**Solar-powered buildable robot kit: car build**

**Who and why**
- For children of eight and up, bought online by parents who want a toy that teaches mechanics and needs no batteries.
- A kit that arrives broken, or that a child builds wrongly, comes back to us. We want neither.

**What it does**
- One set of pieces gives twelve builds. This project covers the four-wheeled car, a robot with a head.
- It runs on sunlight alone, from a panel rated 1.5 V and 0.2 W.
- In full sun it drives at 0.2 m/s or more on a level floor and climbs a slope of 1 in 20.
- The child can see how motion reaches the wheels.
- The panel can be set by hand, at least 25° forward and back of level and also sideways. It stays where it is set.

**Building it**
- Bare hands only: no screws, glue or soldering. Small units may come ready made.
- Pieces come apart again for the next build.
- As few left-hand and right-hand pieces as possible.

**Limits**
- Built car, panel level: at most 170 mm long, 90 mm wide and 125 mm high.
- At most 135 g.
- The packed kit survives a 1 m drop with no broken piece.
- It may stand behind glass in the sun at 60 °C.
- Toy safety to EN 71 and ASTM F963. Fingers will reach the moving parts.

**Business**
- 200,000 kits a year.
- Factory cost below 5 euros packed, for a shop price near 20 euros.
- Processes and suppliers are open.

## Design

**What 0.2 W has to do**

I count on a car of 120 g, or 1.18 N, on 41 mm wheels. With a rolling coefficient of about 0.04, a level floor asks 0.04 × 1.18 N × 20.5 mm = 1.0 mN·m at the axle. A slope of 1 in 20 adds 0.05 × 1.18 × 20.5 = 1.2 mN·m. The axle therefore needs 2.2 mN·m.

The panel gives about 140 mA. A small N10 solar motor of 7 ohm makes 0.723 mN·m per ampere and idles on 20 mA, so it delivers 0.723 × 0.12 = 0.087 mN·m. Stalled at 150 mA it needs only 7 × 0.15 = 1.05 V, so the 1.5 V panel can push its full current through it. No electronics are needed for starting.

**Choosing the drive**

| Choice | Option | Result |
|---|---|---|
| Reduction | Worm | At a friction of 0.2 and a 5° lead it passes about 0.30. At the same total ratio the axle gets 1.4 mN·m, too little for the slope |
| | Three spur meshes | With the same gears, 32 to 1 at the axle gives about 0.9 mN·m, so the car stands still on the level |
| | **Four spur meshes** | 120 to 1 at the axle gives 2.9 mN·m |
| Driven axle | Rear, beside the gearbox | Two open meshes pass about 0.77, but there is little to see |
| | **Front, through a row of open gears** | Six open meshes pass about 0.46, and the child can follow the motion along the car |
| Car's side | One long frame | Fewer joints, but of little use in other builds |
| | **Bracket and two rails** | Short pieces that can be regrouped |

The front drive costs about 40 % of the torque that a rear drive would give. I accept that because the brief asks for motion in view, and the fourth mesh pays for it.

The reducer has one mesh of 8 and 38 teeth and three of 10 and 38, module 0.5, 261 to 1. The open train speeds the axle up by 26/12. The result is 0.087 × 120 × 0.61 × 0.46 = 2.9 mN·m. Both efficiencies are estimates for dry plastic.

On the level the motor draws about 61 mA. It then turns at (1.5 − 7 × 0.061) V / 0.723 mV·s = 1,480 rad/s. Divided by 120, that is 118 rpm at the wheels, or 0.25 m/s.

**One hole pattern for everything**

Pairs of 4 mm holes, 6 mm apart, repeat every 17 mm. That pitch is also the centre distance of the open gears: module 1 with 12 and 22 teeth gives (12 + 22)/2 = 17 mm. Any two neighbouring shafts can thus carry a mesh. Six pitches make a wheelbase of 102 mm.

Each side is a bracket and two rails joined by half laps. The two brackets are alike, and so are the four rails, so a child can't mix up left and right there. Shafts run in the lower holes with 0.2 mm of play, and pegs hold the laps through the upper ones. Separate bearings would cost money and aren't needed at 118 rpm.

Push fits grip on narrow ribs with 0.2 mm of interference. The ribs crush, so a thumb should be enough. Gears slide onto hexagonal shafts up to two lugs, and a springy collar pushed on after them holds them there.

**A body that lifts off**

The gearbox stands between two side plates. Two clear orange end walls hang on their hooks and let the reducer be seen. Four pegs on the body snap into forks on the brackets, so the whole body moves to another build in one piece.

Inside, the reducer's gears alternate between two steel shafts 12 mm apart, which keeps them within 10.7 mm between carrier and cover. The three compound gears share one mould and differ only in colour. The output gear delivers 0.087 × 261 × 0.61 = 14 mN·m.

As long as only the motor drives them, the open gears pinch a finger with small forces. The first open mesh pushes with 14 mN·m / 13 mm = 1.1 N. The second is the strongest, with about 1.1 × 11 / 6 = 2 N. But a child who pushes the car or turns a wheel drives the same gears: 5 N at the tyre gives 5 × 20.5 / 6 = 17 N at the front mesh and, before friction, 17 × 11 / 6 = 31 N at the next one. Before release the meshes therefore need clear guards that keep fingers out and the motion in view; their cost, their fit round the drive gear, their place in other builds and their weight, for which 135 − 120 = 15 g are left, have to be worked out.

**Aiming the panel and keeping it there**

A plug swivels in the body's deck, and two pivots tilt the neck and the head. Ratchets would hold well but only in steps. I use friction: each pivot pin springs a slotted fork open by 0.15 to 0.2 mm. Head and neck weigh about 18 g. At a lever of 14 mm that is 0.18 N × 14 mm = 2.5 mN·m, and about 5 at the lower pivot when the neck leans. I estimate that the lower pivot holds 15 mN·m new and 7 once the plastic has relaxed. The hold of the upper one, an ABS fork that is sprung less, has yet to be worked out.

**Materials and processes at 200,000 kits**

| Pieces | Material | Process | What it asks of the shape |
|---|---|---|---|
| Brackets, rails, plates, walls, wheels, disc gears, arcs, cross rods, head, neck halves, motor carrier, gear cover, hub adapters, pegs, collars | ABS | Injection moulding | Draft, cored bosses; rails and brackets part at the plane of the laps |
| Plastic shafts, small open gears, drive gear, reducer gears, sleeves, neck foot | Acetal | Injection moulding | Shafts lie in the parting with two corners of their hexagon |
| Output and lay shafts | Steel C10C | Cold heading, nickel plating | Steps and a collar made from wire |
| Tyres | Natural rubber | Compression moulding | A plain ring stretched over the rim |
| Contact springs | Spring steel | Coiling, nickel plating | Closed ends |
| Foam pad | Foam | Die cutting | Flat |

Polystyrene would be cheaper than ABS, but it is brittle, and the parcel must survive a drop. In every open mesh acetal runs on ABS, and acetal shafts run in ABS rails. Unlike plastics wear each other less.

Bought parts are the motor, the panel, two solder tags and two crimp pins.

**Wires without a switch**

Two 0.8 mm leads are pressed into notches on the motor carrier, so a pull doesn't reach the motor's tags. They leave through a slot in the deck and loop freely to the head. There each ends in a pin wedged between the coils of a contact spring. The spring also presses on the panel's solder tag with about 2.4 N (1.33 N/mm × 1.8 mm). Swapping the pins reverses the car, and pulling one stops it.

**Who builds what**

The factory does the soldering, the gluing and the presses onto steel, and supplies two ready-made units: the reducer with its motor, and the panel in its frame with the terminals. The child then builds in this order:

1. Close the side plates round the reducer and hang the end walls. Put the head together with its neck and foot.
2. Thread gears and collars onto the shafts.
3. Stand the shafts in one side, then close the other side in three lengths.
4. Push on the wheels. The adapters on both axles tie the sides together.
5. Snap in the body, add arcs and tail pins, plug in the head and then the leads.

Service is the same in reverse, except that the panel stays glued in its frame.

**Check against the brief**

| Target | Verdict |
|---|---|
| 1.5 V, 0.2 W panel, no battery | Met |
| 0.2 m/s on the level | 0.25 m/s worked out; to be tested, as friction and motor winding are estimates |
| Slope of 1 in 20 | 2.9 mN·m against 2.2, or 2.2 × 135/120 = 2.5 if the guards bring the car to 135 g; to be tested. The body stands at the rear, so the driven tyres carry less than half of the weight |
| Motion in view | Met for the open train; the reducer is partly hidden by its carrier and cover |
| Panel 25° each way | Met with the neck upright and the head facing ahead: 32° forward and 48° back of level. To be tested with the head swivelled |
| Panel turns sideways | To be tested: the plug has no stop, and the leads limit it. Turned too far, they pull their pins out, so the neck foot needs a stop short of that angle; it isn't in the model yet |
| Panel stays put | To be tested after heat; the margin at the lower pivot is small once relaxed |
| Twelve builds | Only the car is worked out; spare sockets serve the others |
| Bare hands, comes apart | To be tested with children; crushed ribs grip less after many builds. The foam pad is sticky on the panel's face only: stuck to the head's shell as well, it would keep the head together once built, and the ears already pin shell and frame together. The factory glues the panel under the frame's lips, or it would hang on its wires whenever the head is apart; the glue has to be tested at 60 °C |
| Few handed pieces | Met for brackets, rails and wheels; side plates and neck halves remain handed |
| Not built wrongly | Not shown: a gear fits any of the plastic shafts, and from either end. The instructions must show shaft and end, and children must try them |
| 170 × 90 × 125 mm | Met: 151 × 81 × 110 mm |
| 135 g | 110 to 120 g by estimate without the gear guards; to be weighed with them |
| 1 m drop, 60 °C | To be tested, with the open gears guarded |
| EN 71, ASTM F963 | Missed as long as fingers reach the open gears; to be tested once these are guarded |
| 5 euros | Not costed: moulds, pieces, bought parts, factory work and packing have to be added up before release. Served by the shared gear mould, repeated rails, plain plastic bearings and the lack of electronics |

The weakest point is the fine gearing: at the worst play its contact ratio is only about 1.1, so it may run roughly. Tolerances for its centre distances and tip diameters still have to be set.

The model below doesn't have the gear guards yet.

design.py (build123d, millimetres) builds the pieces and their assembly, and ends with product, the parts list, where each made piece names the folder of its shop programs. Its other words: bodies: what moves as one, the first standing still; joins: how the copies of a body hold; joints: a tree, each at 0 in the pose drawn; holds_by: the pair that keeps a setting, or hand, or load; flexible: thin and springy; stops: copies that meet at the end of a range; couples: gears, screws, belts and cables; rolls: how it runs on the floor; cables: drawn only; order: each copy with the way it comes from, and how far; show: about six seconds of the product at work; along: threaded on before the wire is fixed; yearly: how many are made in a year; spec: the ratings, loads, sizes and flows of such a product; drives: what moves each axis; tolerances: datums, sizes and fits that matter, by piece. Part 1 of 2:

FILE: design.py
"""Twelve-in-one solar robot kit, built as the car. x forward, y to the left, z up; x = 0 under the gearbox output."""
import math

from build123d import *


# ---- the kit's peg system
HOLE = 4.0  # every peg hole
PAIR = 6.0  # between the two holes of a pair
PITCH = 17.0  # from pair to pair along the rails, and so from shaft to shaft
CRUSH = 0.2  # interference of a push fit, on the diameter; it lies on narrow ribs, so a thumb overcomes it
SPREAD = 0.2  # by which a shaft springs a collar open: 0.5 % strain
TIGHT = 0.06  # interference of a plain seat whose piece has a shoulder at each end
SLIP = 0.1  # play of what slides on and then stands still in its seat
LEAD = 0.3  # lead-in chamfer
GRIP = 2.8  # length of a push fit that has no draft
DRAFT = 1.0
DEEP_DRAFT = 0.6  # on ribs, posts and bores
WALL = 1.5

# ---- wheels
RIM_R, RIM_LIP_R, RIM_LIP_T, WHEEL_T = 17.0, 18.2, 1.1, 5.2
RIM_LIP_ANGLES = (76, 36)  # three lips outside, three inside between them
TYRE_CORD = 3.5
AXLE_Z = RIM_R + TYRE_CORD
WHEEL_Y = 35.3  # inner face
HUB_R, INNER_SOCKETS_R, OUTER_SOCKETS_R, SOCKET_BOSS = 10.3, 6.4, 13.0, 6.0
ADAPTER_Y, ADAPTER_D, ADAPTER_FLANGE_D = 29.8, 6.6, 8.0
NOSE_D, NOSE_GAP = 6.0, 0.15  # an adapter's nose runs against the rail, so each axle ties the two sides together; as thick as its wall asks

# ---- rails and brackets
RAIL_H, RAIL_T, RAIL_END = 13.4, 4.4, 3.9
LAP_GAP = 0.05  # a lap butts before it can prise its peg out
LAP = RAIL_T / 2
RAIL_Y = 25.1  # the plane of the half laps
VENT_X, VENT_L, VENT_H, VENT_PITCH = 24.2, 7.8, 2.8, 4.0
BRACKET_TOP, FORK_TOP = 32.7, 42.7
FORK_SKIN, FORK_FLOOR = 1.0, 33.2  # behind its outer skin a fork's slot runs on down, so that the prongs spring there
FORK_LIP_ANGLE, FORK_LIP_W = 31, 1.3  # the lips close over the peg so far above its centre, and draw it home
FRONT_X = 5 * PITCH

# ---- shafts, pegs and collars
SHAFT_AF, SHAFT_D, SHAFT_SHOULDER = 4.8, 5.4, 22.75
GROOVE_D, GROOVE_W, GROOVE_PITCH, GROOVES = 4.4, 0.8, 7.5, 5
JOURNAL_D, AXLE_AF, HUB_AF = 3.8, 3.4, 3.6
TIP_AF, TIP_D = 3.1, 3.5  # a cross shaft runs in the inner half of a lap only, so a lap that shifts can't pinch it
SHAFT_END, AXLE_END = 27.1, 34.0
PEG_HEAD_D, PEG_HEAD_L, PEG_RIM_D, PEG_L = 4.9, 4.95, 5.7, 4.2
ARC_PEG_L, ARC_PEG_HEAD_L = 8.5, 4.0
TAIL_L = 20.0
COLLAR_D, COLLAR_FLANGE_D, COLLAR_L, COLLAR_MOUTH = 7.6, 9.2, 9.5, 4.0
COLLAR_LIP_X, COLLAR_LIP_T, COLLAR_LIP_R = 2.2, 1.8, 0.8  # the finger lips stay within the flange's circle, so a sprung collar clears the disc gear on the next shaft
COLLAR_BORE, COLLAR_PAD_X = 5.7, 0.7  # round at the back; only the front of two flats grips
STOP_R, STOP_W, STOP_L = 3.3, 1.0, 1.0  # two lugs on a shaft, which its gear is pushed up to and hides

# ---- open gears: module 1, 20 degrees; (teeth, profile shift, tip radius)
COARSE, COARSE_BACKLASH = 1.0, 0.2
SMALL, DISC = (12, 0.3, 7.2), (22, -0.3, 11.7)
DRIVE = (26, 0.3, 14.3)  # on the gearbox output
SMALL_FLANGE_R, SMALL_FLANGE_T, SMALL_L = 7.5, 1.1, 5.2
DOG_RS, DOG_ANGLE, DOG_L = (5.2, 6.3), 44, 5.2
DISC_R, DISC_T, DISC_L = 11.8, 1.2, 5.2
DISC_GROOVES = ((4.3, 5.5), (6.6, 8.1))
FRONT_MESH_Y, MID_MESH_Y = -12.3, -2.1  # back of the small gear's flange in each plane of the train
SIDE_GAP = 1.1  # from the ends of a gear's teeth to its mate's disc
DISC_BEHIND = SMALL_L + SIDE_GAP + DISC_T  # from a small gear's back to the back of the disc gear that it meshes with
DRIVE_Y, DRIVE_T, DRIVE_HUB_L = -9.8, 3.3, 5.0

# ---- body
BODY_X, BODY_Y, BODY_BOTTOM, PLATE_T = 21.0, 22.4, 33.0, 1.8
PLATE_TOP = [(BODY_X, 77.3), (14.0, 78.5), (11.7, 81.3), (8.2, 81.3), (6.7, 78.8)]  # from the front to the scallop
SCALLOP = [(6.7, 78.8), (1.7, 76.6), (-3.8, 80.0)]
PLATE_REAR_TOP, PLATE_TAB = 79.5, (7.0, 0.6)
PLATE_DEEP = 5.1  # socket bosses, from the outer face
OUTPUT = (0.0, 44.5)
FORK_Z = 38.5
MID_HOLES = [(8.5, 54.6), (-8.5, 54.6)]
TOP_HOLES = [(11.0, 73.1), (14.3, 68.1)]  # and their mirror images at the rear
DECK_Z, DECK_T, DECK_COVE = 65.6, 1.8, 2.5
NECK_SOCKET_R, NECK_SOCKET_BOTTOM = 4.4, 62.9  # the neck plugs into the deck as into an end wall
POST_D, SPIGOT_D = 6.0, 3.0
UPPER_POST, UPPER_POST_D = (-16.5, 60.5), 5.0
LEAD_XS, LEAD_Y, LEAD_CLIP_Z, LEAD_PINCH = (-12.0, -10.0), 7.4, 61.7, 0.1  # where the carrier's clip holds the two leads, under a slot in the deck
HOOK_ZS, HOOK_W, HOOK_Y, BARB = (38.5, 71.5), 5.0, (18.3, 20.5), 0.7
BARB_RAMP = (0.5, 1.2)  # on a barb's upper end: it draws the wall in
HOOK_DROP, DETENT_Y, DETENT_W, DETENT_H = 2.4, 5.0, 3.0, 0.45  # a wall goes on raised and is pushed down until it clicks under the deck
END_T, END_RIM, END_BOTTOM = 2.7, 1.4, 32.0  # the orange end walls
END_NOTCH, END_GEAR_NOTCH = (14.0, 9.3, 66.5), (6.5, 5.0, 35.0)  # half width at the edge and at the floor, height of the floor
END_PAIR, END_SOCKET_Z, END_SOCKET_D, END_BOSS = (17.3, 50.7), 54.5, 6.0, 4.2

# ---- reducer: module 0.5, one mesh of 8 and 38 teeth and three of 10 and 38, 261 to 1
FINE, FINE_BACKLASH = 0.5, 0.1
PINION, STAGE, SPUR = (8, 0.5, 2.67), (10, 0.5, 3.2), (38, -0.5, 9.75)  # on the motor; the two rings of teeth of a compound gear
LAY_ANGLE, MOTOR_ANGLE = 45, 170  # from the output to the lay shaft, and from there to the motor
LAY_CENTRES, MOTOR_CENTRES = [FINE * (small[0] + SPUR[0]) / 2 for small in (STAGE, PINION)]
LAY = (OUTPUT[0] + LAY_CENTRES * math.cos(math.radians(LAY_ANGLE)), OUTPUT[1] + LAY_CENTRES * math.sin(math.radians(LAY_ANGLE)))
MOTOR = (LAY[0] + MOTOR_CENTRES * math.cos(math.radians(MOTOR_ANGLE)), LAY[1] + MOTOR_CENTRES * math.sin(math.radians(MOTOR_ANGLE)))
STEEL_D, STEEL_PLAY, STEEL_TIGHT = 2.0, 0.08, 0.06  # a knurl adds 0.1 on the diameter to the interference
LAND_TIGHT = 0.1  # of the pinion's three lands on the motor's shaft
OUTPUT_SHAFT_L, OUTPUT_END_D, OUTPUT_SEAT_D, OUTPUT_COLLAR_D = 41.0, 1.6, 2.4, 3.4  # it steps down to both ends, so no bore passes over another's knurl
LAY_SHAFT_L, LAY_SEAT, LAY_TIGHT = 15.0, 1.3, 0.02  # pushed into the cover so far; shut in between two blind seats, which ABS bears at 1 % strain
SPUR_T, WHEEL_PITCH, FLOAT = 1.4, 2.5, 0.15
WHEEL_YS = [2.7 - k * WHEEL_PITCH for k in range(4)]  # backs of the four wheels, on the lay shaft and the output shaft in turn
COMPOUND_L, THRUST_D = 2 * WHEEL_PITCH - FLOAT, 3.8
CARRIER_Y, COVER_Y, COVER_T = 3.4, WHEEL_YS[2] - 2 * WHEEL_PITCH, 1.9  # the faces that look at the gears
MOTOR_Y, LAY_SHAFT_Y = CARRIER_Y + WALL, COVER_Y - LAY_SEAT
CARRIER_OUTLINE = [(-20.4, 35.2), (-13, 35.2), (3.5, 40), (11, 38), (14.6, 41.5), (12.5, 47), (12.5, 56), (1.5, 62.6), (-5, 62.6), (-13.5, 63.8), (-19.2, 63.8), (-19.2, 47), (-20.4, 42)]
COVER_OUTLINE = [(-16.4, 42), (-6, 42), (-3, 40.5), (3.5, 40.5), (11, 38), (14.6, 41.5), (12.5, 47), (12.5, 56), (-11.5, 61), (-13, 55)]
PINION_Y, PINION_L, PINION_FLOOR = 3.6, 2.7, 0.8
PILLARS, PILLAR_D, PILLAR_PIN_D = [(-13.0, 45.0), (-9.0, 57.0), (11.4, 41.0)], 3.6, 2.4
MOTOR_D, MOTOR_FLATS, MOTOR_L, MOTOR_BOSS_D, MOTOR_SHAFT_D, MOTOR_TAB_X, MOTOR_CAP = 12.0, 10.0, 12.0, 4.0, 1.0, 4.3, 0.3  # the N10 can
CRADLE_L = 7.0
SLEEVE_D, SLEEVE_Y, SLEEVE_L, SLEEVE_FLOAT, SLEEVE_MOUTH = 7.0, 16.0, 10.7, 0.5, 1.0

# ---- arcs: angles from the middle hole
ARC_R, ARC_IN, ARC_OUT, ARC_T, ARC_TOOTH_R = 50.0, 41.2, 53.8, 4.4, 44.0
ARC_HOLES = (-37.5, -16, 0, 16, 37.5)
ARC_FROM, ARC_TO, ARC_TAB, ARC_TEETH = -48.5, 41.5, 7.3, 10
ARC_LEAN = 60.0  # the middle hole's direction on the car
ARC_Y = BODY_Y + 0.1  # inner face

# ---- neck
NECK_X, NECK_Z, NECK_L = 1.7, 73.3, 15.3
PIVOT_D, EYE_R, NECK_W, NECK_BOSS_Y, NECK_EYE_Y, NECK_HOLE = 3.6, 2.8, 5.0, 9.5, 6.3, 3.0
FOOT_LUG_Y, HEAD_LUG_Y = 2.0, 2.7  # half widths
PIVOT_LAND, NECK_TIP_L = 1.9, 2.4  # the part of a pivot pin that has no draft, and its ribbed tip
SLIT, LUG_SLOT = 1.0, 2.6  # both lugs are forks, slit at the tip and slotted down to the root
FOOT_SPREAD, HEAD_SPREAD = 0.2, 0.15  # by which a pin springs each fork open; its friction holds the head where it is set
FLOOR_SLOT_Y = 6.0  # half length of the slot in the head's floor, whose round ends lie clear of the prongs' roots
PIVOT_LEAD = (0.25, 0.4)  # a pivot pin's lead-in, across and along
NECK_SEAM = (3.0, 0.7)  # ahead of this line the halves stand apart, each by so much
FOOT_R = 7.5

# ---- head: sizes from its pivot
HEAD_TILT = 3.0
HEAD_Y, HEAD_SPLIT, HEAD_TOP, BROW_X = 21.2, 16.0, 18.0, 41.7
BROW_RIB_X, BROW_RIB_H, BROW_NOTCH_PITCH, LASH_YS = 38.3, 2.2, 9.0, (3.0, 15.0)
SKIRT = [(BROW_X, HEAD_SPLIT), (BROW_RIB_X + 1, HEAD_SPLIT - BROW_RIB_H), (27.4, 13.0), (26.0, 3.8), (20.0, 3.4), (10.0, 3.2), (5.0, 6.3), (-1.0, 7.1), (-7.9, HEAD_SPLIT)]
SKIRT_T = 1.7
SHELL_Y, FACE_X = 19.3, 25.8
EAR_AT, EAR_D, EAR_T = (13.2, 6.6), 14.8, 3.8
BAR_AT, BAR_D, SPRING_BORE = (-12.2, HEAD_SPLIT), 8.0, 4.4
RING_Y, WINDOW_Y = 7.8, (12.3, 17.0)
CAP_D, CAP_T, CAP_STEM = 8.6, 3.2, 3.0
EYE_Y, EYE_Z, EYE_D, EYE_L = 9.7, 8.8, 12.2, 8.8
STEM_R = 2.15  # the root of an eye's or ear's shank
PANEL_X, PANEL_L, PANEL_W, PANEL_T, PANEL_Z, PANEL_PAD = 16.4, 40.0, 36.0, 3.5, 16.3, (4.0, 13.0)
BOARD_W, BOARD_T = 38.0, 0.8  # the panel's board is wider than its epoxy, and lies under the frame's lips
FOAM, FOAM_SQUEEZE = (16.0, 12.0, 2.0), 0.55  # presses the panel up against them
TAG_D, TAG_HOLE, TAG_T, TAG_L, TAG_W, TAG_EYE, TAG_DROP = 4.2, 2.2, 0.3, 9.0, 2.2, 1.0, 30  # solder tag M2, and the angle at which its tail points down
STUD_D, STUD_L = 2.0, 1.2  # centres the tag on the floor of the spring's pocket
SPRING_D, SPRING_WIRE, SPRING_FREE = 3.8, 0.4, 7.4
PIN_D, PIN_L, PIN_RISE, FERRULE_L = 0.9, 5.8, 15.0, 2.5
SPRING_Y = WINDOW_Y[0] + TAG_T
SPRING_L = HEAD_Y - CAP_STEM - SPRING_Y
LEAD_D = 0.8

LOW = (Align.CENTER, Align.CENTER, Align.MIN)


# ---------------------------------------------------------------- shared features
def polar(r, degrees, about=(0, 0)):
    return (about[0] + r * math.cos(math.radians(degrees)), about[1] + r * math.sin(math.radians(degrees)))


def turned(profile):
    """A body of revolution about Z from its (radius, z) corners."""
    with BuildPart() as body:
        with BuildSketch(Plane.XZ):
            Polygon(*profile, align=None)
        revolve(axis=Axis.Z)
    return body.part


def bore(d, z0, z1, lead0=LEAD, lead1=LEAD):
    """A hole from z0 up to z1, with a lead-in at either mouth."""
    r = d / 2
    low = [(r + lead0, z0), (r, z0 + lead0)] if lead0 else [(r, z0)]
    high = [(r, z1 - lead1), (r + lead1, z1)] if lead1 else [(r, z1)]
    return turned([(0, z0), *low, *high, (0, z1)])


def socket(d, mouth, floor):
    """A deep peg hole: a lead-in, a drafted funnel, and a straight grip at the floor."""
    r, inward = d / 2, math.copysign(1, floor - mouth)
    return turned([(0, mouth), (r + LEAD, mouth), (r + 0.05, mouth + inward * LEAD), (r, floor - inward * GRIP), (r, floor), (0, floor)])


def pin(d, z0, z1, lead=LEAD):
    """A round pin from its root at z0 to its chamfered tip at z1."""
    return turned([(0, z0), (d / 2, z0), (d / 2, z1 - math.copysign(lead, z1 - z0)), (d / 2 - lead, z1), (0, z1)])


def post(d, z0, z1):
    """A drafted round boss, d across at its root z0."""
    return turned([(0, z0), (d / 2, z0), (d / 2 - abs(z1 - z0) * math.tan(math.radians(DEEP_DRAFT)), z1), (0, z1)])


def hex_bore(af, z0, z1):
    """A hexagonal hole, corners on X, with a lead-in at both mouths."""
    with BuildPart() as hole:
        with BuildSketch(Plane.XY.offset(z0)):
            RegularPolygon(af / 2, 6, major_radius=False)
        extrude(amount=z1 - z0)
        add(bore(af - 0.2, z0, z1, 2 * LEAD, 2 * LEAD))
    return hole.part


def hex_bar(af, profile):
    """A hexagon along Z, corners on X, trimmed to a turned profile."""
    heights = [z for _, z in profile]
    with BuildPart() as bar:
        with BuildSketch(Plane.XY.offset(min(heights))):
            RegularPolygon(af / 2, 6, major_radius=False)
        extrude(amount=max(heights) - min(heights))
        add(turned(profile), mode=Mode.INTERSECT)
    return bar.part


def hex_end(af, d, z0, z1):
    """A hexagonal shaft end with rounded corners, from its root z0 to its chamfered tip z1."""
    return hex_bar(af, [(0, z0), (d / 2, z0), (d / 2, z1 - math.copysign(0.4, z1 - z0)), (af / 2 - 0.2, z1), (0, z1)])


def ribbed(d, z0, z1):
    """A shank for a round hole d: a hexagon with three corners that stand proud and crush, and three that are cut back."""
    with BuildPart() as shank:
        add(hex_end(0.87 * (d + CRUSH), d + CRUSH, z0, z1))
        with BuildSketch(Plane.XY.offset(min(z0, z1))), PolarLocations(d - SLIP / 2, 3, start_angle=60):
            Rectangle(d, d)
        extrude(amount=abs(z1 - z0), mode=Mode.SUBTRACT)
    return shank.part


def hex_socket(af, z0, z1, lead1=2 * LEAD):
    """Takes a hexagon: the flats drive, and a narrow rib on every second one grips."""
    with BuildPart() as hole:
        with BuildSketch(Plane.XY.offset(z0)):
            RegularPolygon((af + SLIP) / 2, 6, major_radius=False)
            with PolarLocations((af - CRUSH) / 2, 3, start_angle=30):
                Polygon((0, -0.15), (0.4, -0.35), (0.4, 0.35), (0, 0.15), align=None, mode=Mode.SUBTRACT)
        extrude(amount=z1 - z0)
        add(bore(af - CRUSH - 0.1, z0, z1, 2 * LEAD, lead1))
    return hole.part


def lobed_bore(d, z0, z1):
    """Grips a smooth steel shaft d on three lands; the flutes between them take what the lands give."""
    with BuildPart() as hole:
        with BuildSketch(Plane.XY.offset(z0)):
            with PolarLocations(0, 3):
                add(sector(d / 4, (d + LAND_TIGHT / 2) / 2, -30, 30))
        extrude(amount=z1 - z0)
        add(bore(d - LAND_TIGHT, z0, z1, lead1=0))
    return hole.part


def sector(r0, r1, a0, a1):
    """Part of a ring, from angle a0 to a1."""
    with BuildSketch() as ring:
        with BuildLine():
            for r in (r0, r1):
                CenterArc((0, 0), r, a0, a1 - a0)
            for a in (a0, a1):
                Line(polar(r0, a), polar(r1, a))
        make_face()
    return ring.sketch


def teeth(module, gear, backlash):
    """An involute spur gear's outline, one tooth on X."""
    count, shift, tip = gear
    angle = math.radians(20)
    pitch = module * count / 2
    base, root = pitch * math.cos(angle), pitch - module * (1.25 - shift)
    thick = module * (math.pi / 2 + 2 * shift * math.tan(angle)) - backlash / 2
    involute = lambda a: math.tan(a) - a
    half = lambda r: math.degrees(thick / (2 * pitch) + involute(angle) - involute(math.acos(min(base / r, 1))))
    start = max(base, root)
    radii = (start, (start + tip) / 2, tip)
    with BuildSketch() as tooth:
        with BuildLine():
            for side in (1, -1):
                ThreePointArc(*[polar(r, side * half(r)) for r in radii])
            Line(polar(tip, half(tip)), polar(tip, -half(tip)))
            Polyline(polar(start, half(start)), polar(root * 0.8, half(start)), polar(root * 0.8, -half(start)), polar(start, -half(start)))
        make_face()
    with BuildSketch() as outline:
        Circle(root)
        with PolarLocations(0, count):
            add(tooth.sketch)
    return outline.sketch


# ---------------------------------------------------------------- chassis
def make_rail():
    """Three hole pairs and three slots; the ends are half laps on opposite faces."""
    length = 2 * PITCH - LAP_GAP
    with BuildPart() as rail:
        for way in (1, -1):
            with BuildSketch():
                with Locations((PITCH - way * (RAIL_END + LAP_GAP / 2), 0)):
                    RectangleRounded(length, RAIL_H, 0.6)
                with Locations((VENT_X, 0)), GridLocations(0, VENT_PITCH, 1, 3):
                    RectangleRounded(VENT_L, VENT_H, 0.3, mode=Mode.SUBTRACT)
            extrude(amount=way * LAP)
        faces = rail.faces().sort_by(Axis.Z)
        fillet(faces[0].outer_wire().edges() + faces[-1].outer_wire().edges(), 0.4)
        for x, hole in ((0, bore(HOLE, 0, LAP, lead0=0)), (PITCH, bore(HOLE, -LAP, LAP)), (2 * PITCH, bore(HOLE, -LAP, 0, lead1=0))):
            with Locations((x, PAIR / 2), (x, -PAIR / 2)):
                add(hole, mode=Mode.SUBTRACT)
    return rail.part


def make_bracket():
    """Carries the body in two forks that snap over its pegs; y is the height above the floor, z = 0 the plane of the laps."""
    bottom, end = AXLE_Z + PAIR / 2 - RAIL_H / 2, PITCH + RAIL_END
    lap_x, lap_top = PITCH - RAIL_END - LAP_GAP, bottom + RAIL_H + LAP_GAP
    inner, r = RAIL_Y - BODY_Y - 0.1, PEG_HEAD_D / 2
    forks, lip = [(s * PITCH, FORK_Z) for s in (1, -1)], polar(r, FORK_LIP_ANGLE)
    slot, prong = r + 0.08, FORK_TOP - FORK_Z
    with BuildSketch() as outline:
        Polygon((0, bottom), (end, bottom), (end, FORK_TOP), (PITCH - RAIL_END, FORK_TOP), (PITCH - RAIL_END, BRACKET_TOP), (0, BRACKET_TOP), align=None)
        mirror(about=Plane.YZ)
        fillet([v for v in outline.vertices() if abs(v.X) > 1], 0.6)
    with BuildPart() as bracket:
        with BuildSketch():  # the outer half, less the laps for the rails
            add(outline.sketch)
            for s in (1, -1):
                Polygon(*[(s * x, y) for x, y in ((lap_x - PAIR + 0.6, bottom), (end, bottom), (end, lap_top), (lap_x, lap_top), (lap_x, lap_top - PAIR), (lap_x - PAIR + 0.6, lap_top - PAIR))],
                        align=None, mode=Mode.SUBTRACT)
        extrude(amount=LAP)
        fillet(bracket.faces().sort_by(Axis.Z)[-1].edges(), 0.4)
        extrude(outline.sketch, amount=-LAP)
        with BuildSketch():  # fork pads that centre the body
            add(outline.sketch)
            with Locations((0, BRACKET_TOP + 1)):
                Rectangle(4 * end, RAIL_H, align=(Align.CENTER, Align.MIN), mode=Mode.INTERSECT)
        extrude(amount=-inner)
        with Locations(*forks):  # the peg's seat, and the slot above it with a lead-in
            add(bore(PEG_HEAD_D, -inner, LAP, 0, 0), mode=Mode.SUBTRACT)
        with BuildSketch(Plane.XY.offset(LAP)), Locations(*forks):
            Polygon(*[(s * x, y) for s in (1, -1) for x, y in ((slot, 0), (slot, prong - 0.8), (slot + 2 * LEAD, prong + 0.8))[::s]], align=None)
        extrude(amount=-inner - LAP, taper=DEEP_DRAFT, mode=Mode.SUBTRACT)
        with BuildSketch(Plane.XY.offset(-inner)) as pockets:
            with Locations(*[(x, FORK_FLOOR) for x, _ in forks]):
                Rectangle(2 * slot, FORK_Z + SLIP - FORK_FLOOR, align=(Align.CENTER, Align.MIN))
            fillet(pockets.vertices().group_by(Axis.Y)[0], 0.8)
        extrude(amount=inner + LAP - FORK_SKIN, taper=DEEP_DRAFT, mode=Mode.SUBTRACT)
        with BuildSketch(Plane.XY.offset(-inner)), Locations(*forks):
            for s in (1, -1):
                Polygon(*[(s * x, y) for x, y in ((r + 0.2, 0.3), (lip[0], 0.3), (lip[0], lip[1] + 0.3), (r + 0.2, prong - 0.8))[::-s]], align=None)
            Circle(r, mode=Mode.SUBTRACT)
        extrude(amount=FORK_LIP_W)
        with BuildSketch(Plane.XY.offset(-LAP)):  # cored from the inside
            with Locations((7.8, 28.2), (-7.8, 28.2)):
                RectangleRounded(8.4, 6.0, 1.0)
        extrude(amount=LAP - 1.0, mode=Mode.SUBTRACT)
        with Locations((0, AXLE_Z), (0, AXLE_Z + PAIR)):
            add(bore(HOLE, -LAP, LAP), mode=Mode.SUBTRACT)
        with Locations(*[(s * x, y) for s in (1, -1) for x, y in ((PITCH, AXLE_Z), (PITCH, AXLE_Z + PAIR), (PITCH - PAIR, AXLE_Z))]):
            add(bore(HOLE, -LAP, 0, lead1=0), mode=Mode.SUBTRACT)
    return bracket.part


def ringed_bar(shoulder, *end):
    """A hexagonal bar along Z with five ring grooves, and the same end beyond each shoulder."""
    r, profile = SHAFT_D / 2, []
    for k in range(GROOVES):
        z = (k - (GROOVES - 1) / 2) * GROOVE_PITCH
        profile += [(r, z - GROOVE_W / 2), (GROOVE_D / 2, z), (r, z + GROOVE_W / 2)]
    with BuildPart() as bar:
        add(hex_bar(SHAFT_AF, [(0, -shoulder), (r - 0.4, -shoulder), (r, 0.4 - shoulder), *profile, (r, shoulder - 0.4), (r - 0.4, shoulder), (0, shoulder)]))
        for feature in end:
            add(feature)
        mirror(about=Plane.XY)
    return bar.part


def geared_bar(mesh_y, *end):
    """A ringed bar with two lugs, which stop the gear of that plane."""
    with BuildPart() as bar:
        add(ringed_bar(SHAFT_SHOULDER, *end))
        with Locations((0, 0, mesh_y + SMALL_L - STOP_L)):
            Box(2 * STOP_R, STOP_W, STOP_L - SLIP, align=LOW)
    return bar.part


def make_cross_shaft():
    return geared_bar(MID_MESH_Y, pin(JOURNAL_D, SHAFT_SHOULDER, RAIL_Y, 0.1), hex_end(TIP_AF, TIP_D, RAIL_Y, SHAFT_END))


def make_axle():
    return geared_bar(FRONT_MESH_Y, pin(JOURNAL_D, SHAFT_SHOULDER, ADAPTER_Y, 0.1), hex_end(AXLE_AF, JOURNAL_D, ADAPTER_Y - 0.5, AXLE_END))


def make_cross_rod():
    return ringed_bar(ARC_Y, ribbed(HOLE, ARC_Y, ARC_Y + ARC_T))


def make_peg():
    """The head stands on z = 0 and ends in a rim that keeps a fork on it; the shank points down."""
    with BuildPart() as peg:
        add(pin(PEG_HEAD_D, 0, PEG_HEAD_L + 0.5))
        add(pin(PEG_RIM_D, PEG_HEAD_L, PEG_HEAD_L + 1.0))
        add(ribbed(HOLE, 0, -RAIL_T))
    return peg.part


def make_arc_peg():
    with BuildPart() as peg:
        add(pin(PEG_HEAD_D, 0, ARC_PEG_HEAD_L, 0.4))
        add(ribbed(HOLE, 0, -ARC_PEG_L))
        with Locations((0, 0, ARC_PEG_HEAD_L - 1.5)):
            Box(1.1, 2 * PEG_HEAD_D, ARC_PEG_HEAD_L, align=LOW, mode=Mode.SUBTRACT)
    return peg.part


def make_tail_pin():
    """The kit's long split connector, here an exhaust pipe."""
    with BuildPart() as tail:
        add(turned([(0, 0), (2.3, 0), (2.3, 6.5), (2.7, 7.0), (2.7, 8.2), (2.3, 8.6), (2.6, 9.2), (2.6, 13.0), (1.95, 13.6), (1.95, TAIL_L - 2.0),
                    (2.25, TAIL_L - 1.7), (2.25, TAIL_L - 1.0), (1.7, TAIL_L), (0, TAIL_L)]))
        add(ribbed(HOLE, 0, -PEG_L))
        with BuildSketch(Plane.XZ):
            with Locations((0, TAIL_L)):
                SlotOverall(11.0, 1.5, rotation=90)
        extrude(amount=HOLE, both=True, mode=Mode.SUBTRACT)
    return tail.part


def make_collar():
    """A C-clip with a flange and two finger lips; it opens toward +X."""
    with BuildPart() as collar:
        add(post(COLLAR_D, 0, COLLAR_L))
        with BuildSketch():
            with Locations((COLLAR_LIP_X, 0)):
                RectangleRounded(COLLAR_LIP_T, COLLAR_D, COLLAR_LIP_R)
        extrude(amount=COLLAR_L, taper=DEEP_DRAFT)
        with BuildSketch():
            Circle(COLLAR_FLANGE_D / 2)
            with PolarLocations(COLLAR_FLANGE_D / 2 + 0.9, 2, start_angle=115, angular_range=130, endpoint=True):  # two finger notches
                Circle(1.5, mode=Mode.SUBTRACT)
        extrude(amount=1.8)
        add(hex_bore(SHAFT_AF - SPREAD, 0, COLLAR_L), mode=Mode.SUBTRACT)
        with BuildSketch():
            Circle(COLLAR_BORE / 2)
            with Locations((COLLAR_PAD_X, 0)):
                Rectangle(COLLAR_D, COLLAR_D, align=(Align.MIN, Align.CENTER), mode=Mode.SUBTRACT)
        extrude(amount=COLLAR_L, taper=DEEP_DRAFT, mode=Mode.SUBTRACT)
        for z, half in ((0, COLLAR_MOUTH / 2 - 0.1), (COLLAR_L, COLLAR_MOUTH / 2 + 0.02)):
            with BuildSketch(Plane.XY.offset(z)):
                Polygon((0, -half), (2.4, -half), (6, -half - 1.4), (6, half + 1.4), (2.4, half), (0, half), align=None)
        loft(ruled=True, mode=Mode.SUBTRACT)
    return collar.part


def make_small_gear():
    """Twelve teeth on a flange, with two dogs behind it."""
    with BuildPart() as gear:
        Cylinder(SMALL_FLANGE_R, SMALL_FLANGE_T, align=LOW)
        with BuildSketch(Plane.XY.offset(SMALL_FLANGE_T)):
            add(teeth(COARSE, SMALL, COARSE_BACKLASH))
        extrude(amount=SMALL_L - SMALL_FLANGE_T)
        with BuildSketch():
            with PolarLocations(0, 2, start_angle=90):
                add(sector(*DOG_RS, -DOG_ANGLE / 2, DOG_ANGLE / 2))
        extrude(amount=-DOG_L, taper=DEEP_DRAFT)
        add(hex_bore(SHAFT_AF + SLIP, 0, SMALL_L), mode=Mode.SUBTRACT)
        add(bore(2 * (STOP_R + SLIP), SMALL_L - STOP_L, SMALL_L, 0, 0), mode=Mode.SUBTRACT)  # takes the shaft's lugs
    return gear.part


def make_disc_gear():
    """The teeth stand on one face of a disc; the back has two ring grooves, and two pockets for a small gear's dogs."""
    with BuildPart() as gear:
        Cylinder(DISC_R, DISC_T, align=LOW)
        with BuildSketch(Plane.XY.offset(DISC_T)):
            add(teeth(COARSE, DISC, COARSE_BACKLASH))
        extrude(amount=DISC_L - DISC_T, taper=DEEP_DRAFT)
        for r0, r1 in DISC_GROOVES:
            add(turned([(r0, 0), (r1, 0), (r1 - 0.1, DISC_L - WALL), (r0 + 0.1, DISC_L - WALL)]), mode=Mode.SUBTRACT)
        with BuildSketch(), PolarLocations(0, 2, start_angle=90):
            add(sector(DOG_RS[0] - 0.3, DOG_RS[1] + 0.6, -DOG_ANGLE / 2 - 3, DOG_ANGLE / 2 + 3))
        extrude(amount=FRONT_MESH_Y + DISC_BEHIND - (MID_MESH_Y - DOG_L), mode=Mode.SUBTRACT)
        add(hex_bore(SHAFT_AF + SLIP, 0, DISC_L), mode=Mode.SUBTRACT)
        with BuildSketch(), PolarLocations(0, 3, angular_range=180):  # a keyway in every corner takes the shaft's lugs
            Rectangle(2 * (STOP_R + SLIP), STOP_W + 2 * SLIP)
        extrude(amount=DISC_BEHIND - SMALL_L + STOP_L, mode=Mode.SUBTRACT)
    return gear.part


def make_hub_adapter():
    """Bottoms on the axle's end, keeps the rail in with its nose, and carries the wheel on a hexagon."""
    length, nose, r = WHEEL_Y - ADAPTER_Y, RAIL_Y + NOSE_GAP - ADAPTER_Y, ADAPTER_D / 2
    with BuildPart() as adapter:
        add(turned([(0, 0), (ADAPTER_FLANGE_D / 2 - 0.4, 0), (ADAPTER_FLANGE_D / 2, 0.4), (ADAPTER_FLANGE_D / 2, 1.3), (r, 1.8), (r - 0.1, length), (0, length)]))
        add(post(NOSE_D, 0, nose))
        add(hex_end(HUB_AF, HOLE, length, length + WHEEL_T - 0.1))
        add(hex_socket(AXLE_AF, 0, AXLE_END - ADAPTER_Y, lead1=0), mode=Mode.SUBTRACT)
        add(post(HOLE + SLIP, nose, 0), mode=Mode.SUBTRACT)
        add(bore(1.2, length + 2, length + WHEEL_T, 0, 0), mode=Mode.SUBTRACT)
    return adapter.part


def make_wheel():
    """z = 0 is the inner face. One inner and one outer socket lie on X."""
    top = WHEEL_T
    with BuildPart() as wheel:
        add(turned([(0, 0), (HUB_R - 0.1, 0), (HUB_R, 1.2), (13.7, 1.2), (15.7, 3.0), (15.8, 0), (RIM_R - 0.1, 0), (RIM_R, RIM_LIP_T), (RIM_R, top - RIM_LIP_T),
                    (RIM_R - 0.1, top), (16.1, top), (13.3, 2.7),
                    (12.5, 2.7), (12.3, 3.6), (HUB_R + 0.1, 3.6), (HUB_R, top - 0.3), (HUB_R - 0.3, top), (0, top)]))
        for z, angle, start in ((top - RIM_LIP_T, RIM_LIP_ANGLES[0], 60), (0, RIM_LIP_ANGLES[1], 0)):
            with BuildSketch(Plane.XY.offset(z)):
                with PolarLocations(0, 3, start_angle=start):
                    add(sector(RIM_R - 0.5, RIM_LIP_R, -angle / 2, angle / 2))
            extrude(amount=RIM_LIP_T)
        with BuildSketch(Plane.XY.offset(2.6)):  # wedge-shaped spokes in the dish
            with PolarLocations(0, 4, start_angle=45):
                Polygon((12.2, -2.2), (16.3, -0.6), (16.3, 0.6), (12.2, 2.2), align=None)
        extrude(amount=1.9, taper=10)
        with BuildSketch(Plane.XY.offset(3.0)):  # and their backs in the trough inside the rim
            with PolarLocations(0, 4, start_angle=45):
                Polygon((13.7, -1.9), (16.3, -2.8), (16.3, 2.8), (13.7, 1.9), align=None)
        extrude(amount=-2.3, taper=10)
        with PolarLocations(OUTER_SOCKETS_R, 4):
            add(post(SOCKET_BOSS, RIM_LIP_T, top))
            add(post(SOCKET_BOSS, RIM_LIP_T, 0))
        with BuildSketch() as sectors:  # between the inner sockets: deep pockets inside, shallow ones outside
            Circle(HUB_R - WALL)
            Circle(3.3, mode=Mode.SUBTRACT)
            with PolarLocations(INNER_SOCKETS_R, 3):
                Rectangle(2 * INNER_SOCKETS_R, SOCKET_BOSS + 0.2, mode=Mode.SUBTRACT)
        extrude(amount=3.0, mode=Mode.SUBTRACT)
        with BuildSketch(Plane.XY.offset(top)):
            add(sectors.sketch)
        extrude(amount=-0.6, mode=Mode.SUBTRACT)
        for r, count in ((OUTER_SOCKETS_R, 4), (INNER_SOCKETS_R, 3)):
            with PolarLocations(r, count):
                add(bore(HOLE, 0, top), mode=Mode.SUBTRACT)
        add(hex_socket(HUB_AF, 0, top), mode=Mode.SUBTRACT)
    return wheel.part


def make_tyre():
    with BuildPart() as tyre:
        Torus(RIM_R + TYRE_CORD / 2 - 0.1, TYRE_CORD / 2 + 0.1)  # drawn into the rim that it is stretched over
    return tyre.part


def make_arc():
    """A quarter of the kit's hoop: teeth, tab and socket on the inner face (z = 0), pockets on the outer."""
    half, step = ARC_T / 2, (ARC_TO - ARC_FROM) / ARC_TEETH
    joint = ARC_TO + ARC_TAB / 2
    with BuildPart() as arc:
        with BuildSketch(Plane.XY.offset(half)):
            add(sector(ARC_IN, ARC_OUT, ARC_FROM, ARC_TO))
        extrude(amount=half)
        fillet(arc.faces().sort_by(Axis.Z)[-1].edges(), 0.4)
        with BuildSketch():
            add(sector(ARC_TOOTH_R, ARC_OUT, ARC_FROM + ARC_TAB, ARC_TO))
            add(sector(ARC_TOOTH_R, ARC_OUT - 0.8, ARC_TO, ARC_TO + ARC_TAB))
            with PolarLocations(0, ARC_TEETH, start_angle=ARC_FROM + 1.35 * step, angular_range=ARC_TO - ARC_FROM):
                Polygon((ARC_IN + 0.1, -1.3), (ARC_TOOTH_R + 0.2, -2.3), (ARC_TOOTH_R + 0.2, 2.3), (ARC_IN + 0.1, 1.3), align=None)
        extrude(amount=half)
        with Locations(polar(ARC_R - 1, joint - 90)):
            add(ribbed(HOLE - 0.6, half, 0))
        with Locations(polar(ARC_R - 1, joint)):
            add(bore(HOLE - 0.6, 0, half, lead1=0), mode=Mode.SUBTRACT)
        with BuildSketch(Plane.XY.offset(ARC_T)):
            for a, b in zip(ARC_HOLES, ARC_HOLES[1:]):
                add(sector(ARC_R - 2.6, ARC_OUT - 1.2, a + 3.8, b - 3.8))
        extrude(amount=-3.0, mode=Mode.SUBTRACT)
        with BuildSketch(Plane.XY.offset(ARC_T)):
            add(sector(ARC_R - 2.6, ARC_OUT - 1.2, ARC_FROM + 1.4, ARC_HOLES[0] - 3.8))
        extrude(amount=-1.1, mode=Mode.SUBTRACT)
        with BuildSketch(Plane.XY.offset(ARC_T)):  # the sunk band along the inner edge
            add(sector(ARC_IN + 0.8, ARC_R - 3.7, ARC_FROM + 1, ARC_TO - 1))
        extrude(amount=-0.3, mode=Mode.SUBTRACT)
        with Locations(*[polar(ARC_R, a) for a in ARC_HOLES]):
            add(bore(HOLE, 0, ARC_T), mode=Mode.SUBTRACT)
    return arc.part


# ---------------------------------------------------------------- body
def side_plate(left):
    """Half of the body. x forward, y the height above the floor, z inward from the outer face."""
    hook_in, hook_out = BODY_Y - HOOK_Y[0], BODY_Y - HOOK_Y[1]
    to_carrier = BODY_Y - CARRIER_Y - WALL if left else BODY_Y + CARRIER_Y
    pairs = [[(s * x, y) for x, y in TOP_HOLES] for s in (1, -1)]
    with BuildSketch() as outline:
        with BuildLine():
            Polyline(SCALLOP[-1], (-BODY_X, PLATE_REAR_TOP), (-BODY_X, BODY_BOTTOM), (BODY_X, BODY_BOTTOM), *PLATE_TOP)
            ThreePointArc(*SCALLOP)
        make_face()
        with Locations((0, BODY_BOTTOM)):
            Rectangle(*PLATE_TAB, align=(Align.CENTER, Align.MAX))
    with BuildPart() as deck:  # half of it; the right half reaches over the seam with the whole of the neck's socket
        with BuildSketch(Plane.XY.offset(PLATE_T)):
            with Locations((0, DECK_Z)):
                Rectangle(2 * BODY_X, DECK_T)
        extrude(amount=BODY_Y + NECK_SOCKET_R + 1 - PLATE_T, taper=DEEP_DRAFT)
        with BuildSketch(Plane.XZ.offset(-DECK_Z)):
            Rectangle(3 * BODY_X, BODY_Y, align=(Align.CENTER, Align.MIN))
            with Locations((NECK_X, BODY_Y)):
                Circle(NECK_SOCKET_R + SLIP * left, mode=Mode.SUBTRACT if left else Mode.ADD)
            if left:  # the leads' slot opens to the seam
                with Locations((sum(LEAD_XS) / 2, BODY_Y)):
                    Polygon((-3, 0), (-2, -2), (-1.9, -LEAD_Y - 1), (1.9, -LEAD_Y - 1), (2, -2), (3, 0), align=None, mode=Mode.SUBTRACT)
        extrude(amount=DECK_T, both=True, mode=Mode.INTERSECT)
        if not left:  # under the deck two ribs run from the plate to the socket
            grow = (BODY_Y - PLATE_T) * math.tan(math.radians(DEEP_DRAFT))
            with BuildSketch(Plane.XY.offset(PLATE_T)), Locations((NECK_X, NECK_SOCKET_BOTTOM - grow)):
                Rectangle(2 * (NECK_SOCKET_R + grow), DECK_Z - NECK_SOCKET_BOTTOM + grow, align=(Align.CENTER, Align.MIN))
            extrude(amount=BODY_Y - PLATE_T, taper=DEEP_DRAFT)
            with Locations((NECK_X, DECK_Z - DECK_T / 2, PLATE_DEEP)):
                Box(END_SOCKET_D, DECK_Z, BODY_Y - PLATE_DEEP, align=(Align.CENTER, Align.MAX, Align.MIN), mode=Mode.SUBTRACT)
            with Locations(Location((NECK_X, 0, BODY_Y), (-90, 0, 0))):
                add(bore(2 * NECK_SOCKET_R, NECK_SOCKET_BOTTOM, DECK_Z, 0, 0))
                add(bore(END_SOCKET_D, NECK_SOCKET_BOTTOM - 1, DECK_Z + DECK_T, 0, 0), mode=Mode.SUBTRACT)
    with BuildPart() as plate:
        extrude(outline.sketch, amount=PLATE_T)
        fillet(plate.faces().sort_by(Axis.Z)[0].edges().filter_by_position(Axis.Y, DECK_Z, 2 * DECK_Z), 0.4)
        with BuildSketch(Plane.XY.offset(PLATE_T)):  # flange along the top edge
            add(outline.sketch)
            with Locations((0, -2.0)):
                add(outline.sketch, mode=Mode.SUBTRACT)
            with Locations((0, DECK_Z)):
                Rectangle(3 * BODY_X, DECK_Z, align=(Align.CENTER, Align.MAX), mode=Mode.SUBTRACT)
        extrude(amount=3.0)
        add(deck.part)
        with BuildSketch(Plane.YZ):  # the deck blends into the plate between the bosses
            with Locations((DECK_Z, PLATE_T)):
                Rectangle(DECK_T / 2 + DECK_COVE, DECK_COVE, align=Align.MIN)
            with Locations((DECK_Z + DECK_T / 2 + DECK_COVE, PLATE_T + DECK_COVE + 0.1)):
                Circle(DECK_COVE + 0.05, mode=Mode.SUBTRACT)
        extrude(amount=TOP_HOLES[1][0], both=True)
        if left:
            with BuildSketch(Plane.XY.offset(PLATE_T)):  # a rib behind the motor keeps it in its cradle
                with Locations(MOTOR):
                    Rectangle(1.2, MOTOR_BOSS_D + 1)
            extrude(amount=BODY_Y - PLATE_T - (MOTOR_Y + MOTOR_L + MOTOR_CAP + SLIP), taper=DRAFT)
        with BuildSketch(Plane.XY.offset(PLATE_T)):  # socket bosses
            for a, b in pairs:
                SlotArc(Edge.make_line(a, b), SOCKET_BOSS + 0.4)
            with Locations(*MID_HOLES):
                Circle(SOCKET_BOSS / 2)
        extrude(amount=PLATE_DEEP - PLATE_T, taper=DRAFT)
        # the posts of the two halves meet; the rear ones clamp the motor carrier between them
        for at, d, end, spigot in (((PITCH, FORK_Z), POST_D, BODY_Y, SPIGOT_D), ((-PITCH, FORK_Z), POST_D, to_carrier, SPIGOT_D), (UPPER_POST, UPPER_POST_D, to_carrier, PILLAR_PIN_D)):
            with Locations(at):
                add(post(d, PLATE_T, end))
                if left:
                    through = WALL * (at[0] < 0)
                    if through:
                        add(post(spigot + CRUSH + 0.05, end, end + through))
                    add(ribbed(spigot, end + through, end + through + GRIP))
                else:
                    add(bore(spigot, end - GRIP - 0.2, end, 0, 0.2), mode=Mode.SUBTRACT)
                if d == POST_D:
                    add(post(3.2, PEG_L, end - WALL - GRIP * (not left)), mode=Mode.SUBTRACT)
        for s in (1, -1):  # hooks for the end walls
            for z in HOOK_ZS:
                with BuildSketch(Plane.XZ.offset(-z)):
                    Polygon(*[(s * (BODY_X + x), w) for x, w in ((-2.0, PLATE_T / 2), (0, PLATE_T / 2), (0, hook_out), (END_RIM + 0.1, hook_out), (END_RIM + 0.1, hook_out - BARB), (END_T - 0.4, hook_out - BARB),
                                                                 (END_T, hook_out - BARB + 0.4), (END_T, hook_in), (-2.0, hook_in))], align=None)
                extrude(amount=HOOK_W / 2, both=True)
                with BuildSketch(Plane.XY.offset(hook_out)), Locations((s * (BODY_X + END_RIM + 0.1), z + HOOK_W / 2)):
                    Polygon(*((0, 0), (0, -BARB_RAMP[1]), (s * BARB_RAMP[0], 0))[::s], align=None)
                extrude(amount=-BARB, mode=Mode.SUBTRACT)
        with Locations(*MID_HOLES, *pairs[0], *pairs[1]):  # the holes narrow at the back of their bosses
            add(socket(HOLE, 0, PEG_L), mode=Mode.SUBTRACT)
            add(bore(2.4, PEG_L, PLATE_DEEP, 0, 0), mode=Mode.SUBTRACT)
        with Locations(*[(s * PITCH, FORK_Z) for s in (1, -1)]):
            add(socket(HOLE, 0, RAIL_T + 0.2), mode=Mode.SUBTRACT)
        with Locations(OUTPUT):
            add(bore(SLEEVE_D + 0.3, 0, PLATE_T, 0.2, 0), mode=Mode.SUBTRACT)
    return plate.part


def make_left_plate():
    return side_plate(True)


def make_right_plate():
    return mirror(side_plate(False), about=Plane.XY)


def end_wall(top):
    """x across the body, y the height above the floor, z outward from the side plates' edge."""
    half = [(0, END_GEAR_NOTCH[2]), END_GEAR_NOTCH[1:], (END_GEAR_NOTCH[0], END_BOTTOM), (BODY_Y, END_BOTTOM), (BODY_Y, top), (END_NOTCH[0], top), END_NOTCH[1:], (0, END_NOTCH[2])]
    hooks = [(s * sum(HOOK_Y) / 2, z) for s in (1, -1) for z in HOOK_ZS]
    hook_t, under = HOOK_Y[1] - HOOK_Y[0], DECK_Z - DECK_T / 2
    with BuildSketch() as outline:
        Polygon(*half[1:-1], *[(-x, y) for x, y in half[-2:0:-1]], align=None)
        fillet(outline.vertices().filter_by_position(Axis.Y, 0, END_BOTTOM).filter_by(lambda v: abs(v.X) > BODY_Y - 1), 2.0)
        fillet(outline.vertices().filter_by_position(Axis.Y, top, top + 1), 0.8)
    with BuildPart() as wall:
        extrude(outline.sketch, amount=END_T)
        fillet(wall.faces().sort_by(Axis.Z)[-1].edges(), 0.4)
        with BuildSketch():  # hollow behind, but for the rim and a frame round each hook
            add(outline.sketch)
            offset(amount=-END_RIM, kind=Kind.INTERSECTION)
            with Locations(*[(x, y - HOOK_DROP / 2) for x, y in hooks]):
                Rectangle(hook_t + 3.4, HOOK_W + HOOK_DROP + 2.6, mode=Mode.SUBTRACT)
        extrude(amount=END_RIM, mode=Mode.SUBTRACT)
        with BuildSketch(Plane.YZ.offset(DETENT_Y), Plane.YZ.offset(-DETENT_Y)):  # two detents under the deck; the wall bows to pass them
            Polygon((under + 0.5, END_RIM), (under + 0.5, 0), (under + 0.2, 0), (under + 0.2 - DETENT_H, -DETENT_H), (under - 0.1 - DETENT_H, -DETENT_H),
                    (under - 0.1 - 2 * DETENT_H, 0), (under - 0.3 - 2 * DETENT_H, END_RIM), align=None)
        extrude(amount=DETENT_W / 2, both=True)
        with BuildSketch(Plane.XY.offset(-END_RIM)):
            with Locations(END_PAIR, (-END_PAIR[0], END_PAIR[1])):
                SlotCenterToCenter(PAIR, SOCKET_BOSS + 0.2, rotation=90)
            with Locations((0, END_SOCKET_Z)):
                Circle(END_SOCKET_D / 2 + 1.4)
        extrude(amount=END_BOSS + END_RIM)
        with Locations(*[(s * END_PAIR[0], END_PAIR[1] + k * PAIR / 2) for s in (1, -1) for k in (1, -1)]):
            add(bore(HOLE, -END_RIM, END_BOSS, lead0=0), mode=Mode.SUBTRACT)
        with Locations((0, END_SOCKET_Z)):
            add(bore(END_SOCKET_D, -END_RIM, END_BOSS, lead0=0), mode=Mode.SUBTRACT)
        # keyhole windows: the way in for a hook, the place of its shank, and the step that its barb lies on
        for z, drop, outward in ((0, HOOK_DROP, BARB + 0.1), (0, 0, 0.1), (END_RIM, 0, BARB + 0.1)):
            with BuildSketch(Plane.XY.offset(z)):
                with Locations(*[(x + math.copysign(1, x) * (outward - 0.3) / 2, y - drop) for x, y in hooks]):
                    Rectangle(hook_t + 0.3 + outward, HOOK_W + 0.2)
            extrude(amount=END_T, mode=Mode.SUBTRACT)
    return wall.part


def make_front_wall():
    return end_wall(PLATE_TOP[0][1])


def make_rear_wall():
    return end_wall(PLATE_REAR_TOP)


def motor_section(grow):
    """The N10 can: 12 round, 10 over the flats, which stand upright."""
    with BuildSketch() as section:
        Circle(MOTOR_D / 2 + grow)
        Rectangle(MOTOR_FLATS + 2 * grow, 2 * MOTOR_D, mode=Mode.INTERSECT)
    return section.sketch

def make_motor_carrier():
    """Holds the motor, its leads and one end of both shafts; the gears lie above z = 0"""
    gap, seat = CARRIER_Y - COVER_Y, LAY_SHAFT_Y + LAY_SHAFT_L - CARRIER_Y
    lay_boss, output_boss = [CARRIER_Y - y - FLOAT for y in WHEEL_YS[:2]]
    notch, half = LEAD_Y - LEAD_D / 2 - CARRIER_Y, (LEAD_D - LEAD_PINCH) / 2
    with BuildPart() as carrier:
        with BuildSketch() as outline:
            Polygon(*CARRIER_OUTLINE, align=None)
            fillet(outline.vertices(), 2.0)
        extrude(amount=-WALL)
        with BuildSketch(Plane.XY.offset(-WALL)):  # the cradle: a funnel, and a straight grip at its floor
            with Locations(MOTOR):
                add(motor_section(1.4))
        extrude(amount=-CRADLE_L, taper=DEEP_DRAFT)
        with BuildSketch(Plane.XY.offset(-WALL)):
            with Locations(MOTOR):
                add(motor_section(-TIGHT / 2))
        extrude(amount=-GRIP, mode=Mode.SUBTRACT)
        for depth, grow in ((GRIP, -TIGHT / 2), (CRADLE_L, 0.2)):
            with BuildSketch(Plane.XY.offset(-WALL - depth)):
                with Locations(MOTOR):
                    add(motor_section(grow))
        loft(ruled=True, mode=Mode.SUBTRACT)
        with BuildSketch(Plane.XY.offset(-WALL)):  # the clip: each lead is pressed into an open notch, which keeps a pull off the motor's tags
            with Locations((sum(LEAD_XS) / 2, LEAD_CLIP_Z)):
                Rectangle(LEAD_XS[1] - LEAD_XS[0] + 3.2, WALL)
        extrude(amount=WALL - notch - 2.0, taper=DEEP_DRAFT)
        with BuildSketch(Plane.XZ.offset(-LEAD_CLIP_Z)), Locations(*[(x, -notch) for x in LEAD_XS]):
            Polygon((half, 0), (-half, 0), (-half, -1.5), (-half - LEAD, -2.0), (half + LEAD, -2.0), (half, -1.5), align=None)
        extrude(amount=WALL / 2, both=True, mode=Mode.SUBTRACT)
        with Locations(*PILLARS):
            add(post(PILLAR_D, 0, gap))
            add(ribbed(PILLAR_PIN_D, gap, gap + COVER_T))
        with Locations(OUTPUT):
            add(post(THRUST_D + 0.1, 0, output_boss))
            add(bore(STEEL_D + STEEL_PLAY, -WALL, output_boss, lead0=0), mode=Mode.SUBTRACT)
        with Locations(LAY):
            add(post(4.6, 0, lay_boss))
            add(post(4.6, -WALL, -seat - 1.2))
            add(bore(STEEL_D - LAY_TIGHT, -seat - FLOAT, lay_boss, lead0=0), mode=Mode.SUBTRACT)
        for at, d in ((MOTOR, 2 * PINION[2] + 0.5), ((-PITCH, FORK_Z), SPIGOT_D + 0.35), (UPPER_POST, PILLAR_PIN_D + 0.35)):
            with Locations(at):
                add(bore(d, -WALL, 0, 0.2, 0), mode=Mode.SUBTRACT)
    return carrier.part


def make_gear_cover():
    """The reducer is stacked on it: it holds the lay shaft, and the output shaft by its collar; the gears lie below z = 0"""
    boss = COVER_Y - DRIVE_Y - FLOAT
    with BuildPart() as cover:
        with BuildSketch() as outline:
            Polygon(*COVER_OUTLINE, align=None)
            fillet(outline.vertices(), 2.0)
        extrude(amount=COVER_T)
        with Locations(LAY):
            add(bore(STEEL_D - LAY_TIGHT, 0, LAY_SEAT, 0.2, 0), mode=Mode.SUBTRACT)
        with Locations(OUTPUT):
            add(post(5.4, COVER_T, boss))
            add(bore(OUTPUT_COLLAR_D + STEEL_PLAY, 0, boss, 0.2, 0), mode=Mode.SUBTRACT)
        with Locations(*PILLARS):
            add(bore(PILLAR_PIN_D, 0, COVER_T, 0.2, 0), mode=Mode.SUBTRACT)
    return cover.part


def make_pinion():
    """Pressed on until the motor's shaft meets the floor of its bore"""
    with BuildPart() as gear:
        extrude(teeth(FINE, PINION, FINE_BACKLASH), amount=PINION_L)
        add(lobed_bore(MOTOR_SHAFT_D, 0, PINION_L - PINION_FLOOR), mode=Mode.SUBTRACT)
    return gear.part


def make_green_gear():
    """A wheel with a pinion on it and a thrust boss at the end, free on a steel shaft."""
    with BuildPart() as gear:
        extrude(teeth(FINE, SPUR, FINE_BACKLASH), amount=SPUR_T)
        extrude(teeth(FINE, STAGE, FINE_BACKLASH), amount=COMPOUND_L - 0.3)
        Cylinder(THRUST_D / 2, COMPOUND_L, align=LOW)
        add(bore(STEEL_D + STEEL_PLAY, 0, COMPOUND_L, 0.2, 0.2), mode=Mode.SUBTRACT)
    return gear.part


def make_red_gear():
    """From the green gear's mould"""
    return make_green_gear()


def make_output_gear():
    """Pressed on its knurl, up to the output shaft's collar"""
    length = WHEEL_YS[3] - COVER_Y - FLOAT
    with BuildPart() as gear:
        extrude(teeth(FINE, SPUR, FINE_BACKLASH), amount=SPUR_T)
        add(post(5.4, SPUR_T, length))
        add(bore(OUTPUT_SEAT_D - STEEL_TIGHT, 0, length, 0, 0.2), mode=Mode.SUBTRACT)
    return gear.part


def make_drive_gear():
    """Pressed up to the collar's other face; reaches out under the body to the first disc gear"""
    with BuildPart() as gear:
        extrude(teeth(COARSE, DRIVE, COARSE_BACKLASH), amount=DRIVE_T)
        add(bore(21.0, WALL, DRIVE_T, 0, 0), mode=Mode.SUBTRACT)
        add(post(5.2, WALL, DRIVE_HUB_L))
        add(bore(STEEL_D - STEEL_TIGHT, 0, DRIVE_HUB_L, lead1=0), mode=Mode.SUBTRACT)
    return gear.part


def make_sleeve():
    """Bottoms on the output shaft's end. Behind its round mouth a hexagon drives any of the kit's pegs and adapters"""
    r, collar, seat = SLEEVE_D / 2, BODY_Y - PLATE_T - SLEEVE_Y - SLEEVE_FLOAT, OUTPUT_SHAFT_L / 2 - SLEEVE_Y
    with BuildPart() as sleeve:
        add(turned([(0, 0), (2.3, 0), (2.35, collar - 1.1), (r + 1, collar - 1.1), (r + 1, collar), (r, collar), (r - 0.07, SLEEVE_L - LEAD), (r - 0.07 - LEAD, SLEEVE_L), (0, SLEEVE_L)]))
        add(bore(OUTPUT_END_D - STEEL_TIGHT, 0, seat, lead1=0), mode=Mode.SUBTRACT)
        add(bore(HOLE + 0.4, SLEEVE_L - SLEEVE_MOUTH, SLEEVE_L, lead0=0), mode=Mode.SUBTRACT)
        with Locations(Location((0, 0, SLEEVE_L - SLEEVE_MOUTH), (180, 0, 0))):
            add(hex_socket(HUB_AF, 0, PEG_L, lead1=0), mode=Mode.SUBTRACT)
    return sleeve.part


def output_profile():
    """(radius, y) from the right end: sleeve seat, drive gear's seat, collar, output gear's seat, journal, sleeve seat."""
    end, step, collar = OUTPUT_SHAFT_L / 2, SLEEVE_Y - 0.8, COVER_Y + FLOAT
    thin, r, seat = OUTPUT_END_D / 2, STEEL_D / 2, OUTPUT_SEAT_D / 2
    tip = [(0, end), (thin - 0.2, end), (thin, end - 0.2), (thin, step + 0.4), (r, step)]
    return [*[(x, -y) for x, y in tip], (r, DRIVE_Y), (OUTPUT_COLLAR_D / 2, DRIVE_Y), (OUTPUT_COLLAR_D / 2, collar), (seat, collar),
            (seat, WHEEL_YS[3] - 0.4), (r, WHEEL_YS[3]), *tip[::-1]]


def make_output_shaft():
    """Knurled under the two gears and the sleeves"""
    return turned(output_profile())


def lay_profile():
    r = STEEL_D / 2
    return [(0, 0), (r - 0.2, 0), (r, 0.2), (r, LAY_SHAFT_L - 0.2), (r - 0.2, LAY_SHAFT_L), (0, LAY_SHAFT_L)]


def make_lay_shaft():
    return turned(lay_profile())


def make_motor():
    """The front face lies on z = 0, the can behind it; two solder tags on the end cap"""
    with BuildPart() as motor:
        extrude(motor_section(0), amount=-MOTOR_L)
        chamfer(motor.faces().sort_by(Axis.Z)[-1].edges(), LEAD)
        Cylinder(MOTOR_BOSS_D / 2, 1.0, align=LOW)
        add(pin(5.0, -MOTOR_L, -MOTOR_L - MOTOR_CAP, 0.1))
        with Locations((0, MOTOR_TAB_X, -MOTOR_L - 1.6), (0, -MOTOR_TAB_X, -MOTOR_L - 1.6)):
            Box(1.5, 0.4, 1.6, align=LOW)
        add(bore(MOTOR_SHAFT_D + 0.05, 0.9 - MOTOR_L, 1.0, 0, 0), mode=Mode.SUBTRACT)
    return motor.part


def make_motor_shaft():
    return pin(MOTOR_SHAFT_D, 1 - MOTOR_L, MOTOR_Y - PINION_Y + PINION_L - PINION_FLOOR, 0.15)


# ---------------------------------------------------------------- neck
def make_neck_foot():
    """A bevelled disc with the lug of the neck's lower pivot, and a plug that swivels in the deck's socket or an end wall's; z = 0 is the deck's middle."""
    seat, pivot, tip = 0.7, NECK_Z - DECK_Z, NECK_SOCKET_BOTTOM - DECK_Z
    with BuildPart() as foot:
        add(turned([(0, seat), (FOOT_R, seat + 0.1), (FOOT_R, seat + 1.2), (FOOT_R - 1.5, seat + 2.4), (0, seat + 2.6)]))
        add(ribbed(END_SOCKET_D, seat + 1, tip))
        with BuildSketch(Plane.XZ):
            with Locations((0, pivot)):
                Circle(EYE_R)
                Rectangle(2 * EYE_R, pivot - 2 * seat, align=(Align.CENTER, Align.MAX))
                Circle(PIVOT_D / 2, mode=Mode.SUBTRACT)
                Rectangle(SLIT, 2 * EYE_R, align=(Align.CENTER, Align.MIN), mode=Mode.SUBTRACT)
                SlotOverall(pivot - seat - 2.8, LUG_SLOT, rotation=90, align=(Align.MAX, Align.CENTER), mode=Mode.SUBTRACT)
        extrude(amount=FOOT_LUG_Y, both=True)
        with BuildSketch(Plane.XZ):  # the plug is cored across
            with Locations((0, tip)):
                SlotOverall(2 * (seat - tip) - 0.4, 1.6, rotation=90)
        extrude(amount=END_SOCKET_D, both=True, mode=Mode.SUBTRACT)
    return foot.part
